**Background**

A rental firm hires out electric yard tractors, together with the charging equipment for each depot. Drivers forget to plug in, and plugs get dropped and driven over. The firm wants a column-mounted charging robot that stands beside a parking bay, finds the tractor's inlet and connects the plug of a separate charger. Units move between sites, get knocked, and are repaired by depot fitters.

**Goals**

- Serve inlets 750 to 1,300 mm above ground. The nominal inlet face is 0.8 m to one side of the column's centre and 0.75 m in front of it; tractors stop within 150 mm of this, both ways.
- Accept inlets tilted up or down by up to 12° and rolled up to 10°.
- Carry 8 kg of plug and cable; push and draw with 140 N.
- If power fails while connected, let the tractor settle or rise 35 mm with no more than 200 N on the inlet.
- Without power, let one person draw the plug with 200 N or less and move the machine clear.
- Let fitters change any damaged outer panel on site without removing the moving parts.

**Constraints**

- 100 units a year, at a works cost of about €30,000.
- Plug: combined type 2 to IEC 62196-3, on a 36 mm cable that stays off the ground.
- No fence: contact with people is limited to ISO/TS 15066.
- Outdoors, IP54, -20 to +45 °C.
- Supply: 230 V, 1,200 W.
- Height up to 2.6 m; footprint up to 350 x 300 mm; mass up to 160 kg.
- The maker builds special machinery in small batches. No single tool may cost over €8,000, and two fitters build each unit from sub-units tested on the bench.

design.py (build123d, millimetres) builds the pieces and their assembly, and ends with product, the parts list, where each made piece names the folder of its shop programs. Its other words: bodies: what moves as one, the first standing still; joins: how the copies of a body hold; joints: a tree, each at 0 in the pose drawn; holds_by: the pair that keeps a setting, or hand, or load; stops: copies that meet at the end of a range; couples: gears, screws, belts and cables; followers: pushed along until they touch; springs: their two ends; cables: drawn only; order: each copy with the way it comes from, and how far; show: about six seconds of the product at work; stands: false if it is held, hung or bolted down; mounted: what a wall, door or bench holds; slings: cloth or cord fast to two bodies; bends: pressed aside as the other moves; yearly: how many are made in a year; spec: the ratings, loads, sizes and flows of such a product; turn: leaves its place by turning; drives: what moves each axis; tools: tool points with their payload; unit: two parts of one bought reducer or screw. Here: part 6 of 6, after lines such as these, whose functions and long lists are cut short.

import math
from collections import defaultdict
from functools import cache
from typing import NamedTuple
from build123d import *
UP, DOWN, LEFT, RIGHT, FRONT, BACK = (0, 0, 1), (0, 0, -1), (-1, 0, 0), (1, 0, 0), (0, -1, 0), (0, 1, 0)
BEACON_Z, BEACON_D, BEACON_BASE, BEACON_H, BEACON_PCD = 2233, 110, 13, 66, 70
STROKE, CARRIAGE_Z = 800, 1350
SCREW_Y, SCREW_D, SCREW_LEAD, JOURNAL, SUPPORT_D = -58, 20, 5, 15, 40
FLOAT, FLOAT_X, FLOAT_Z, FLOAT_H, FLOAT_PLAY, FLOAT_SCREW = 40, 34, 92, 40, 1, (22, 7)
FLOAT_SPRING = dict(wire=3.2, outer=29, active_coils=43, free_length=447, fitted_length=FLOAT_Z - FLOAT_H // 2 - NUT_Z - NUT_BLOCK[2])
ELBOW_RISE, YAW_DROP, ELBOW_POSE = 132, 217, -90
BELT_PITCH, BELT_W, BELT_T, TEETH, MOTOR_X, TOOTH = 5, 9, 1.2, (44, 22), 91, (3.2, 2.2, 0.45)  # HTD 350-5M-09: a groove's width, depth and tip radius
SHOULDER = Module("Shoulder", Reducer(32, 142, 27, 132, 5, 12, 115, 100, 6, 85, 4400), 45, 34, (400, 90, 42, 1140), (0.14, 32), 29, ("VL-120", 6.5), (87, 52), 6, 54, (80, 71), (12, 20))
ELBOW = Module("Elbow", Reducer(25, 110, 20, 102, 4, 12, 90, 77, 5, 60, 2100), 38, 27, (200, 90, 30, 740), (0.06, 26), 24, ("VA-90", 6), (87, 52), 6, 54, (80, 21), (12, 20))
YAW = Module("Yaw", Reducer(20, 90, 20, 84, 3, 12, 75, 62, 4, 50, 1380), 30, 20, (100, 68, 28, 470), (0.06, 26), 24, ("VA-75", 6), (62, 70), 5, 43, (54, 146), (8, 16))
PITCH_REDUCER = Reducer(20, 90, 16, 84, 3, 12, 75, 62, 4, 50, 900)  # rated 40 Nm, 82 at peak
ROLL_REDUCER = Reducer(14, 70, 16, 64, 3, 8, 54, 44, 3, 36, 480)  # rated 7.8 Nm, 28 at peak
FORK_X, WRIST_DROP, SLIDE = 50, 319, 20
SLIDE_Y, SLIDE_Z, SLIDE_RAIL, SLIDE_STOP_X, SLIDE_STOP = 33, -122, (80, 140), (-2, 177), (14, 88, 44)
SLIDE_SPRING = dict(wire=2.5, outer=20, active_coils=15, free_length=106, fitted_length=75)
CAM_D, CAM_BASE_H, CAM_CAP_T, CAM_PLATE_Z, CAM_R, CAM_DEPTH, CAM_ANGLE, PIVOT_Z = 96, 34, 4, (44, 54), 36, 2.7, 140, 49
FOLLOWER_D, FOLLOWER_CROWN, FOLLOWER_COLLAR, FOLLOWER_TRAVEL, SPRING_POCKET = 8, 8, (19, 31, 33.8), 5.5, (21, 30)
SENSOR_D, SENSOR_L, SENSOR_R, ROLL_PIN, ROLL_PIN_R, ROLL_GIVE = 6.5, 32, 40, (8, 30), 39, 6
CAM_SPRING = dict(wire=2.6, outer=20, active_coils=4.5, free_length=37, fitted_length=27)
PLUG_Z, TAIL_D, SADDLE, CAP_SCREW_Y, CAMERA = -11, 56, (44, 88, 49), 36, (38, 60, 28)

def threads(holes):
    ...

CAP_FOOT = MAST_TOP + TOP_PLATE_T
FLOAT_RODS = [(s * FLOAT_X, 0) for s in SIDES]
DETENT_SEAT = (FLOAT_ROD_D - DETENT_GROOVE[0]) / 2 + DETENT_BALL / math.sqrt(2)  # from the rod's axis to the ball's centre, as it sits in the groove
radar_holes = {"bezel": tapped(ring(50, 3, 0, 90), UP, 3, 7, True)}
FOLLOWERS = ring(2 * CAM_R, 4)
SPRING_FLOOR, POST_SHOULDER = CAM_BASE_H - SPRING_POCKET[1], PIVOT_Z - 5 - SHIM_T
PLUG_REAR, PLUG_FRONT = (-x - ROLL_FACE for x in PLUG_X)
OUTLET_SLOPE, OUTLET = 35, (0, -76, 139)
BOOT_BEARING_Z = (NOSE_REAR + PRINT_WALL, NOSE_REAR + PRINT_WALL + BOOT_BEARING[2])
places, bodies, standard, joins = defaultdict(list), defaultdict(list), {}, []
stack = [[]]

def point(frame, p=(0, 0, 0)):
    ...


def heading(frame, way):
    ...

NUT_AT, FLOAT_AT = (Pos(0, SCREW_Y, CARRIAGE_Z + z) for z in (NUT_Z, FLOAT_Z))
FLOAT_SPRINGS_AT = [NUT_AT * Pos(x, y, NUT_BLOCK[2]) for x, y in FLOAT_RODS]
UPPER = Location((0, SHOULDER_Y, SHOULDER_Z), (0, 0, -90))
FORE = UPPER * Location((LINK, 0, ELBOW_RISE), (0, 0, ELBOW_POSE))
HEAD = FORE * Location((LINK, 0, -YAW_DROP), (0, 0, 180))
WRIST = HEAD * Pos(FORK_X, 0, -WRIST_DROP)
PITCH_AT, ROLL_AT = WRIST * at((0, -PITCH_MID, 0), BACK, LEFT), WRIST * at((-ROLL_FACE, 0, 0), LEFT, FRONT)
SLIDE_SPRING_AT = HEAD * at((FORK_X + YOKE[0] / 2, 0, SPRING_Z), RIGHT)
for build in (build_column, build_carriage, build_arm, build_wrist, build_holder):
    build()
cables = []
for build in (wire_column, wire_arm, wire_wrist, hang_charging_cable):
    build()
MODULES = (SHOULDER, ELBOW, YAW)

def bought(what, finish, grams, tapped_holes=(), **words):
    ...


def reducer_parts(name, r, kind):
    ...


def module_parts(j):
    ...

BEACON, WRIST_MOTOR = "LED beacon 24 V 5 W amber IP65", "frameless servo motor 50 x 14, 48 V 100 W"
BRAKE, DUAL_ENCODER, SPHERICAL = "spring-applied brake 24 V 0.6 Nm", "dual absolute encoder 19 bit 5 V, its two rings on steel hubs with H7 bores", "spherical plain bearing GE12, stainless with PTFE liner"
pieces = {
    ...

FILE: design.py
    **{f"Sealing washer M{m}": bought(f"sealing washer EPDM {m} x {1.9 * m:g} x 2", "black rubber", 0.02 * m, material="rubber EPDM") for m in (4, 5)},
    "LED tape": bought("white LED tape 24 V 6 W, self-adhesive", "white plastic", 25),
    "Radar": bought("safety radar 60 GHz 24 V 2 W, PL d, with switchable fields and two OSSD outputs", "#1f1f1f plastic", 90, threads(radar_holes)),
    **module_parts(SHOULDER), **module_parts(ELBOW), **module_parts(YAW),
    "Motor pulley": bought("toothed pulley HTD 22-5M-09 with flanges and clamp hub", "aluminium", 35),
    "Belt": bought("toothed belt HTD 350-5M-09", "black rubber", 12),
    "Joint drive": bought("EtherCAT servo drive 48 V 20 A peak with STO, safely limited speed and torque, torque sensor input and brake output", "dark blue paint", 90),
    "Distributor": bought("fused distribution terminal block, 48 V 8 A and 24 V 2 A and 0.5 A, with through terminals", "light grey plastic", 45),
    "Vision computer": bought("fanless vision computer 24 V 25 W", "black anodised aluminium", 600),
    **reducer_parts("Pitch", PITCH_REDUCER, "standard length, hat type"), **reducer_parts("Roll", ROLL_REDUCER, "standard length, hat type"),
    "Wrist stator": bought(WRIST_MOTOR, "copper", 110), "Wrist rotor": bought(WRIST_MOTOR, "steel", 40),
    "Brake": bought(BRAKE, "blackened steel", 120), "Brake hub": bought(BRAKE, "steel", 20),
    "Wrist encoder": bought(DUAL_ENCODER, "dark blue plastic", 18), "Motor magnet ring": bought(DUAL_ENCODER, "steel", 4), "Output magnet": bought(DUAL_ENCODER, "steel", 3),
    **{f"Boot bearing {side}": bought("thin-section ball bearing 127 x 139.7 x 6.35, stainless, sealed on both sides", "stainless steel", 55) for side in ("outer", "inner")},
    "Spherical bearing outer": bought(SPHERICAL, "steel", 8), "Spherical bearing inner": bought(SPHERICAL, "steel", 9),
    **{name: bought("magnetic distance sensor 24 V, 6.5 mm barrel, range 25 mm", "stainless steel", 8) for name in ("Deflection sensor", "Slide sensor")},
    "Camera": bought("stereo camera 24 V 4 W IP67 with heated windows", "black anodised aluminium", 130),
    "Plug": bought("CCS type 2 DC charging plug 1000 V 200 A, IEC 62196-3", "#4b4e52 plastic", 1400),
}


def hinge(name, on, moves, frame, travel=None, origin=(0, 0, 0), axis=None):
    return {"name": name, "type": "hinge", "on": on, "moves": moves, "at": point(frame, origin), "axis": axis or heading(frame, UP), **({"range": travel} if travel else {})}


def slide(name, on, moves, where, axis, travel):
    return {"name": name, "type": "slide", "on": on, "moves": moves, "at": where, "axis": axis, "range": travel}


ARM = (("shoulder", "upper arm", UPPER), ("elbow", "forearm", FORE), ("yaw", "head", HEAD))
YOKE_PIN = next(name for name in bodies["fork"] if name.startswith("Dowel 12"))
CAM_SPRINGS = [f"{name}-{k}" for name in ("Upper cam spring", "Cam spring") for k in (1, 2)]
SLOT_RIDERS = [(f"Slot strip-{1 + (place.position.X > 0)}", f"{piece}-{k}") for piece in ("Fin", "Cap screw M8x20") for k, place in enumerate(places[piece], 1)]
TONGUE_RAMPS = [(f"End wiper-{1 + (place.position.Z > CARRIAGE_Z)}", f"Slot end-{k}") for k, place in enumerate(places["Slot end"], 1)] + [("End wiper-1", f"{side} cover-1") for side in ("Left front", "Lower centre", "Right front")]
product = {
    "name": "Column-mounted charging robot for yard tractors",
    "yearly": 100,
    "pieces": pieces,
    "bodies": dict(bodies),
    "joins": joins,
    "joints": [
        slide("lift", "frame", "nut", point(NUT_AT), UP, [-STROKE / 2, STROKE / 2]),
        slide("float", "nut", "carriage", point(FLOAT_AT), UP, [-FLOAT, FLOAT]) | {"holds_by": ["Plunger ball-1", "Float rod-1"]},
        *[slide(f"detent {k}", "carriage", f"detent {k}", point(FLOAT_AT, (x, y - DETENT_SEAT, 0)), FRONT, [0, 1.2]) for k, (x, y) in enumerate(FLOAT_RODS, 1)],
        hinge("lift screw", "frame", "lift screw", Pos(0, SCREW_Y, CAP_FOOT)),
        hinge("shoulder", "carriage", "upper arm", UPPER, [-60, 60]),
        hinge("elbow", "upper arm", "forearm", FORE, [-148 - ELBOW_POSE, 148 - ELBOW_POSE]),  # the forearm would meet the chin at 153
        hinge("yaw", "forearm", "head", HEAD, [-135, 135]),
        *[hinge(f"{name} {part}", link, f"{name} {part}", frame, origin=(x, 0, 0)) for name, link, frame in ARM for part, x in (("input", 0), ("rotor", MOTOR_X))],
        slide("slide", "head", "fork", point(HEAD, (FORK_X, 0, SLIDE_Z)), RIGHT, [0, SLIDE]),
        hinge("pitch", "fork", "wrist", WRIST, [-15, 15], axis=BACK),
        hinge("pitch rotor", "wrist", "pitch rotor", PITCH_AT),
        hinge("roll", "wrist", "roll", ROLL_AT, [-12, 12]),
        hinge("roll rotor", "wrist", "roll rotor", ROLL_AT),
        {"name": "give", "type": "ball", "on": "roll", "moves": "nose", "at": point(ROLL_AT, (0, 0, PIVOT_Z)), "axis": LEFT, "range": {"tilt": [-7.5, 7.5], "lean": [-7.5, 7.5], "turn": [-ROLL_GIVE, ROLL_GIVE]}, "holds_by": ["Follower-1", "Cam plate-1"]},
        hinge("boot ring", "nose", "boot ring", ROLL_AT, origin=(0, 0, sum(BOOT_BEARING_Z) / 2)),
        *[slide(f"follower {k}", "roll", f"follower {k}", point(ROLL_AT, p), RIGHT, [0, FOLLOWER_TRAVEL]) for k, p in enumerate(FOLLOWERS, 1)],
    ],
    "stops": [
        {"joint": "lift", "at": -STROKE / 2, "between": ["Carriage plate-1", "Buffer-1"]}, {"joint": "lift", "at": STROKE / 2, "between": ["Carriage plate-1", "Buffer-2"]},
        {"joint": "float", "at": -FLOAT, "between": ["Float block-1", "Spring guide-1"]}, {"joint": "float", "at": FLOAT, "between": ["Float block-1", "Float washer-1"]},
        {"joint": "slide", "at": 0, "between": ["Yoke-1", "Slide stop-1"]}, {"joint": "slide", "at": SLIDE, "between": [YOKE_PIN, "Dowel 12x60-1"]},
    ],
    "couples": [
        {"follows": "lift screw", "drive": "lift", "ratio": -360 / SCREW_LEAD, "between": ["Ball screw-1", "Ball nut-1"], "unit": True},
        *[{"follows": f"{j.name.lower()} input", "drive": j.name.lower(), "ratio": -100, "between": [f"{j.name} wave generator-1", f"{j.name} reducer output-1"], "unit": True} for j in MODULES],
        *[{"follows": f"{j.name.lower()} rotor", "drive": f"{j.name.lower()} input", "between": [f"Motor pulley-{k}", f"{j.name} pulley-1"], "belt": f"Belt-{k}"} for k, j in enumerate(MODULES, 1)],
        *[{"follows": f"{name.lower()} rotor", "drive": name.lower(), "ratio": ratio, "between": [f"{name} wave generator-1", f"{name} reducer output-1"], "unit": True} for name, ratio in (("Pitch", -100), ("Roll", 100))],
    ],
    "followers": [
        *[{"joint": f"follower {k}", "between": [f"Follower-{k}", "Cam plate-1"], "toward": -1} for k in range(1, 5)],
        *[{"joint": f"detent {k}", "between": [f"Plunger ball-{k}", f"Float rod-{k}"], "toward": -1} for k in (1, 2)],
    ],

    "springs": [
        *[{"copy": f"Float spring-{k}", "from": ["nut", point(seat)], "to": ["carriage", point(seat, (0, 0, FLOAT_SPRING["fitted_length"]))]} for k, seat in enumerate(FLOAT_SPRINGS_AT, 1)],
        {"copy": "Slide spring-1", "from": ["fork", point(SLIDE_SPRING_AT)], "to": ["head", point(SLIDE_SPRING_AT, (0, 0, SLIDE_SPRING["fitted_length"]))]},
        *[{"copy": CAM_SPRINGS[k - 1], "from": ["roll", point(ROLL_AT, (x, y, SPRING_FLOOR))], "to": [f"follower {k}", point(ROLL_AT, (x, y, SPRING_FLOOR + CAM_SPRING["fitted_length"]))]} for k, (x, y, _) in enumerate(FOLLOWERS, 1)],
    ],
    "slings": [["Neck boot-1", "head", "wrist"], ["Nose boot-1", "wrist", "boot ring"]],  # two bellows, each fast at both ends, that fold and are not twisted
    "bends": [*[[f"Slot strip-{k}", f"Strip shoe-{n}"] for k in (1, 2) for n in (1, 2)], ["Slot strip-1", "Cable duct-1"], *map(list, SLOT_RIDERS), *map(list, TONGUE_RAMPS)],
    "drives": [
        {"joint": "lift", "by": ["Lift motor-1", "Lift rotor-1"], "rated": 1000, "peak": 1200, "speed": 100, "brake": True},
        *[{"joint": j.name.lower(), "by": [f"{j.name} motor-1", f"{j.name} motor shaft-1"], "rated": rated, "peak": peak, "speed": speed, "brake": True} for j, rated, peak, speed in ((SHOULDER, 137, 200, 30), (ELBOW, 67, 130, 45), (YAW, 34, 60, 45))],
        {"joint": "pitch", "by": ["Wrist stator-1", "Wrist rotor-1"], "rated": 38, "peak": 60, "speed": 15, "brake": True},
        {"joint": "roll", "by": ["Wrist stator-2", "Wrist rotor-2"], "rated": 7.8, "peak": 25, "speed": 15, "brake": True},
    ],
    "tools": [{"on": "Plug-1", "at": point(ROLL_AT, (0, PLUG_Z, OUTLET[2])), "payload_kg": 8}],  # the rating for plug, charging cable and its drag
    # Rails
    #   230 V, 6 A: one gland > Isolator > Breaker (10 A, 30 mA) > both supplies and the Heater.
    #   PE: the mains cable > Earth bar on the tray, and from it one wire each to base plate, back cover, surge arrester and carriage; a PE core in the orange cable
    #     goes on to each link's drive. The other covers are earthed through the bare seats of their screws.
    #   48 V, 21 A: Supply 48 V > Contactor > Lift drive and its Brake chopper, and through the orange arm cable (2.5 mm2) to Joint drives 1 to 3 in turn;
    #     from there > Distributor (8 A) > Joint drives 4 and 5.
    #   24 V, 8 A: Supply 24 V > Fuse block > Safety controller (2 A), Motion controller and Router (2 A), lamps (1 A), and the arm (4 A): with the two STO channels
    #     through the Lift drive and the orange cable to every Joint drive; in the head > Distributor > Vision computer and Camera (2 A), Holder board (0.5 A).
    #   Data: the other gland > Router > Motion controller; EtherCAT and Ethernet run in the violet cable beside the orange one.
    # Loads
    #   Lift motor (30 A peak), its brake and encoder: Lift drive, by an orange and a violet lead; both Limit switches: its inputs, through the mast.
    #   Shoulder, elbow and yaw motors (20, 12 and 6 A peak), their brakes and encoders: Joint drive 1, 2 and 3, by an orange hybrid lead;
    #     their output encoders: the same drive, by a grey lead.
    #   Pitch and roll stators (6 A peak), brakes and dual encoders: Joint drive 4 and 5, by three phase wires and two grey leads each.
    #   Torque sensors of shoulder, elbow and yaw: two channels each, by a yellow lead, to the same drive. Float sensor: by a yellow lead through the chain, to the Safety controller.
    #   Stop button: two channels, by a yellow lead, to the Safety controller, which drops the Contactor and STO; all six brakes then close.
    #   Radar: two channels, by a yellow lead, to the Safety controller. Its field is switched with the arm's pose so that it begins beyond the plug; it only slows the arm.
    #   Beacon and LED tape: lamp outputs of the Safety controller. Slide sensor: on Joint drive 3.
    #   Camera: Vision computer. Holder board: RS-485 from the computer, through the Distributor. Three Deflection sensors: Holder board. There is no fan.
    # Guarding is by power and force limiting (ISO/TS 15066), over the whole sweep; the drives report to the Safety controller by Safety over EtherCAT.
    #   Any point of the arm moves at 250 mm/s at most, and at 100 mm/s while the Radar sees someone.
    #   The arm stops at an unexpected 28, 20 or 15 Nm on the Torque sensors, which is 140 N at 200, 143 and 107 mm from their axes, or when the float or the slide leaves its seat.
    #   The shoulder's pins end its travel at 60 degrees to either side, before the upper arm closes on the collar.
    #   Only over the last 50 mm into the inlet, at 10 mm/s, may it push with 140 N along the plug.
    # While the plug is in, the lift follows the Deflection sensors and the Float sensor, and the pivots yield with their brakes open: the vehicle may settle or creep.
    # Stopped or without power, the carriage floats 40 mm up and down at 130 to 160 N, and the pivots' parking brakes slip at about 100 N on the plug; 175 N along it draws the plug by hand.
    "cables": cables,
    "order": stack[0],
    "show": [
        {"move": {"shoulder": 18, "elbow": -18}, "seconds": 1},
        {"move": {"lift": 300, "shoulder": 55, "elbow": -45, "yaw": -30, "pitch": -10}, "seconds": 1.5},
        {"move": {"lift": -160, "shoulder": -10, "elbow": 70, "yaw": -60, "pitch": 12, "roll": 10, "boot ring": -10}, "seconds": 1.8},
        {"move": {"lift": 0, "shoulder": 50, "elbow": -50, "yaw": 0, "pitch": 0, "roll": 0, "boot ring": 0}, "seconds": 1.4},
        {"move": {"shoulder": 0, "elbow": 0}, "seconds": 1.4},
        {"light": True, "seconds": 0.5},
    ],
    "stands": False,
    "mounted": ["Base plate-1"],
    "spec": {
        "grams": 122000,  # an estimate: 120 kg and the plug
        "size": [None, None, BEACON_Z + BEACON_H], "volts": 230, "watts": 1200, "hot": {"Heater-1": 55},
        "ip": 54,
        "loads": [{"on": "Plug-1", "newtons": 140, "way": way, "at": point(ROLL_AT, (0, PLUG_Z, PLUG_FRONT))} for way in (RIGHT, LEFT)],  # pushing the plug in, and drawing it
    },
}
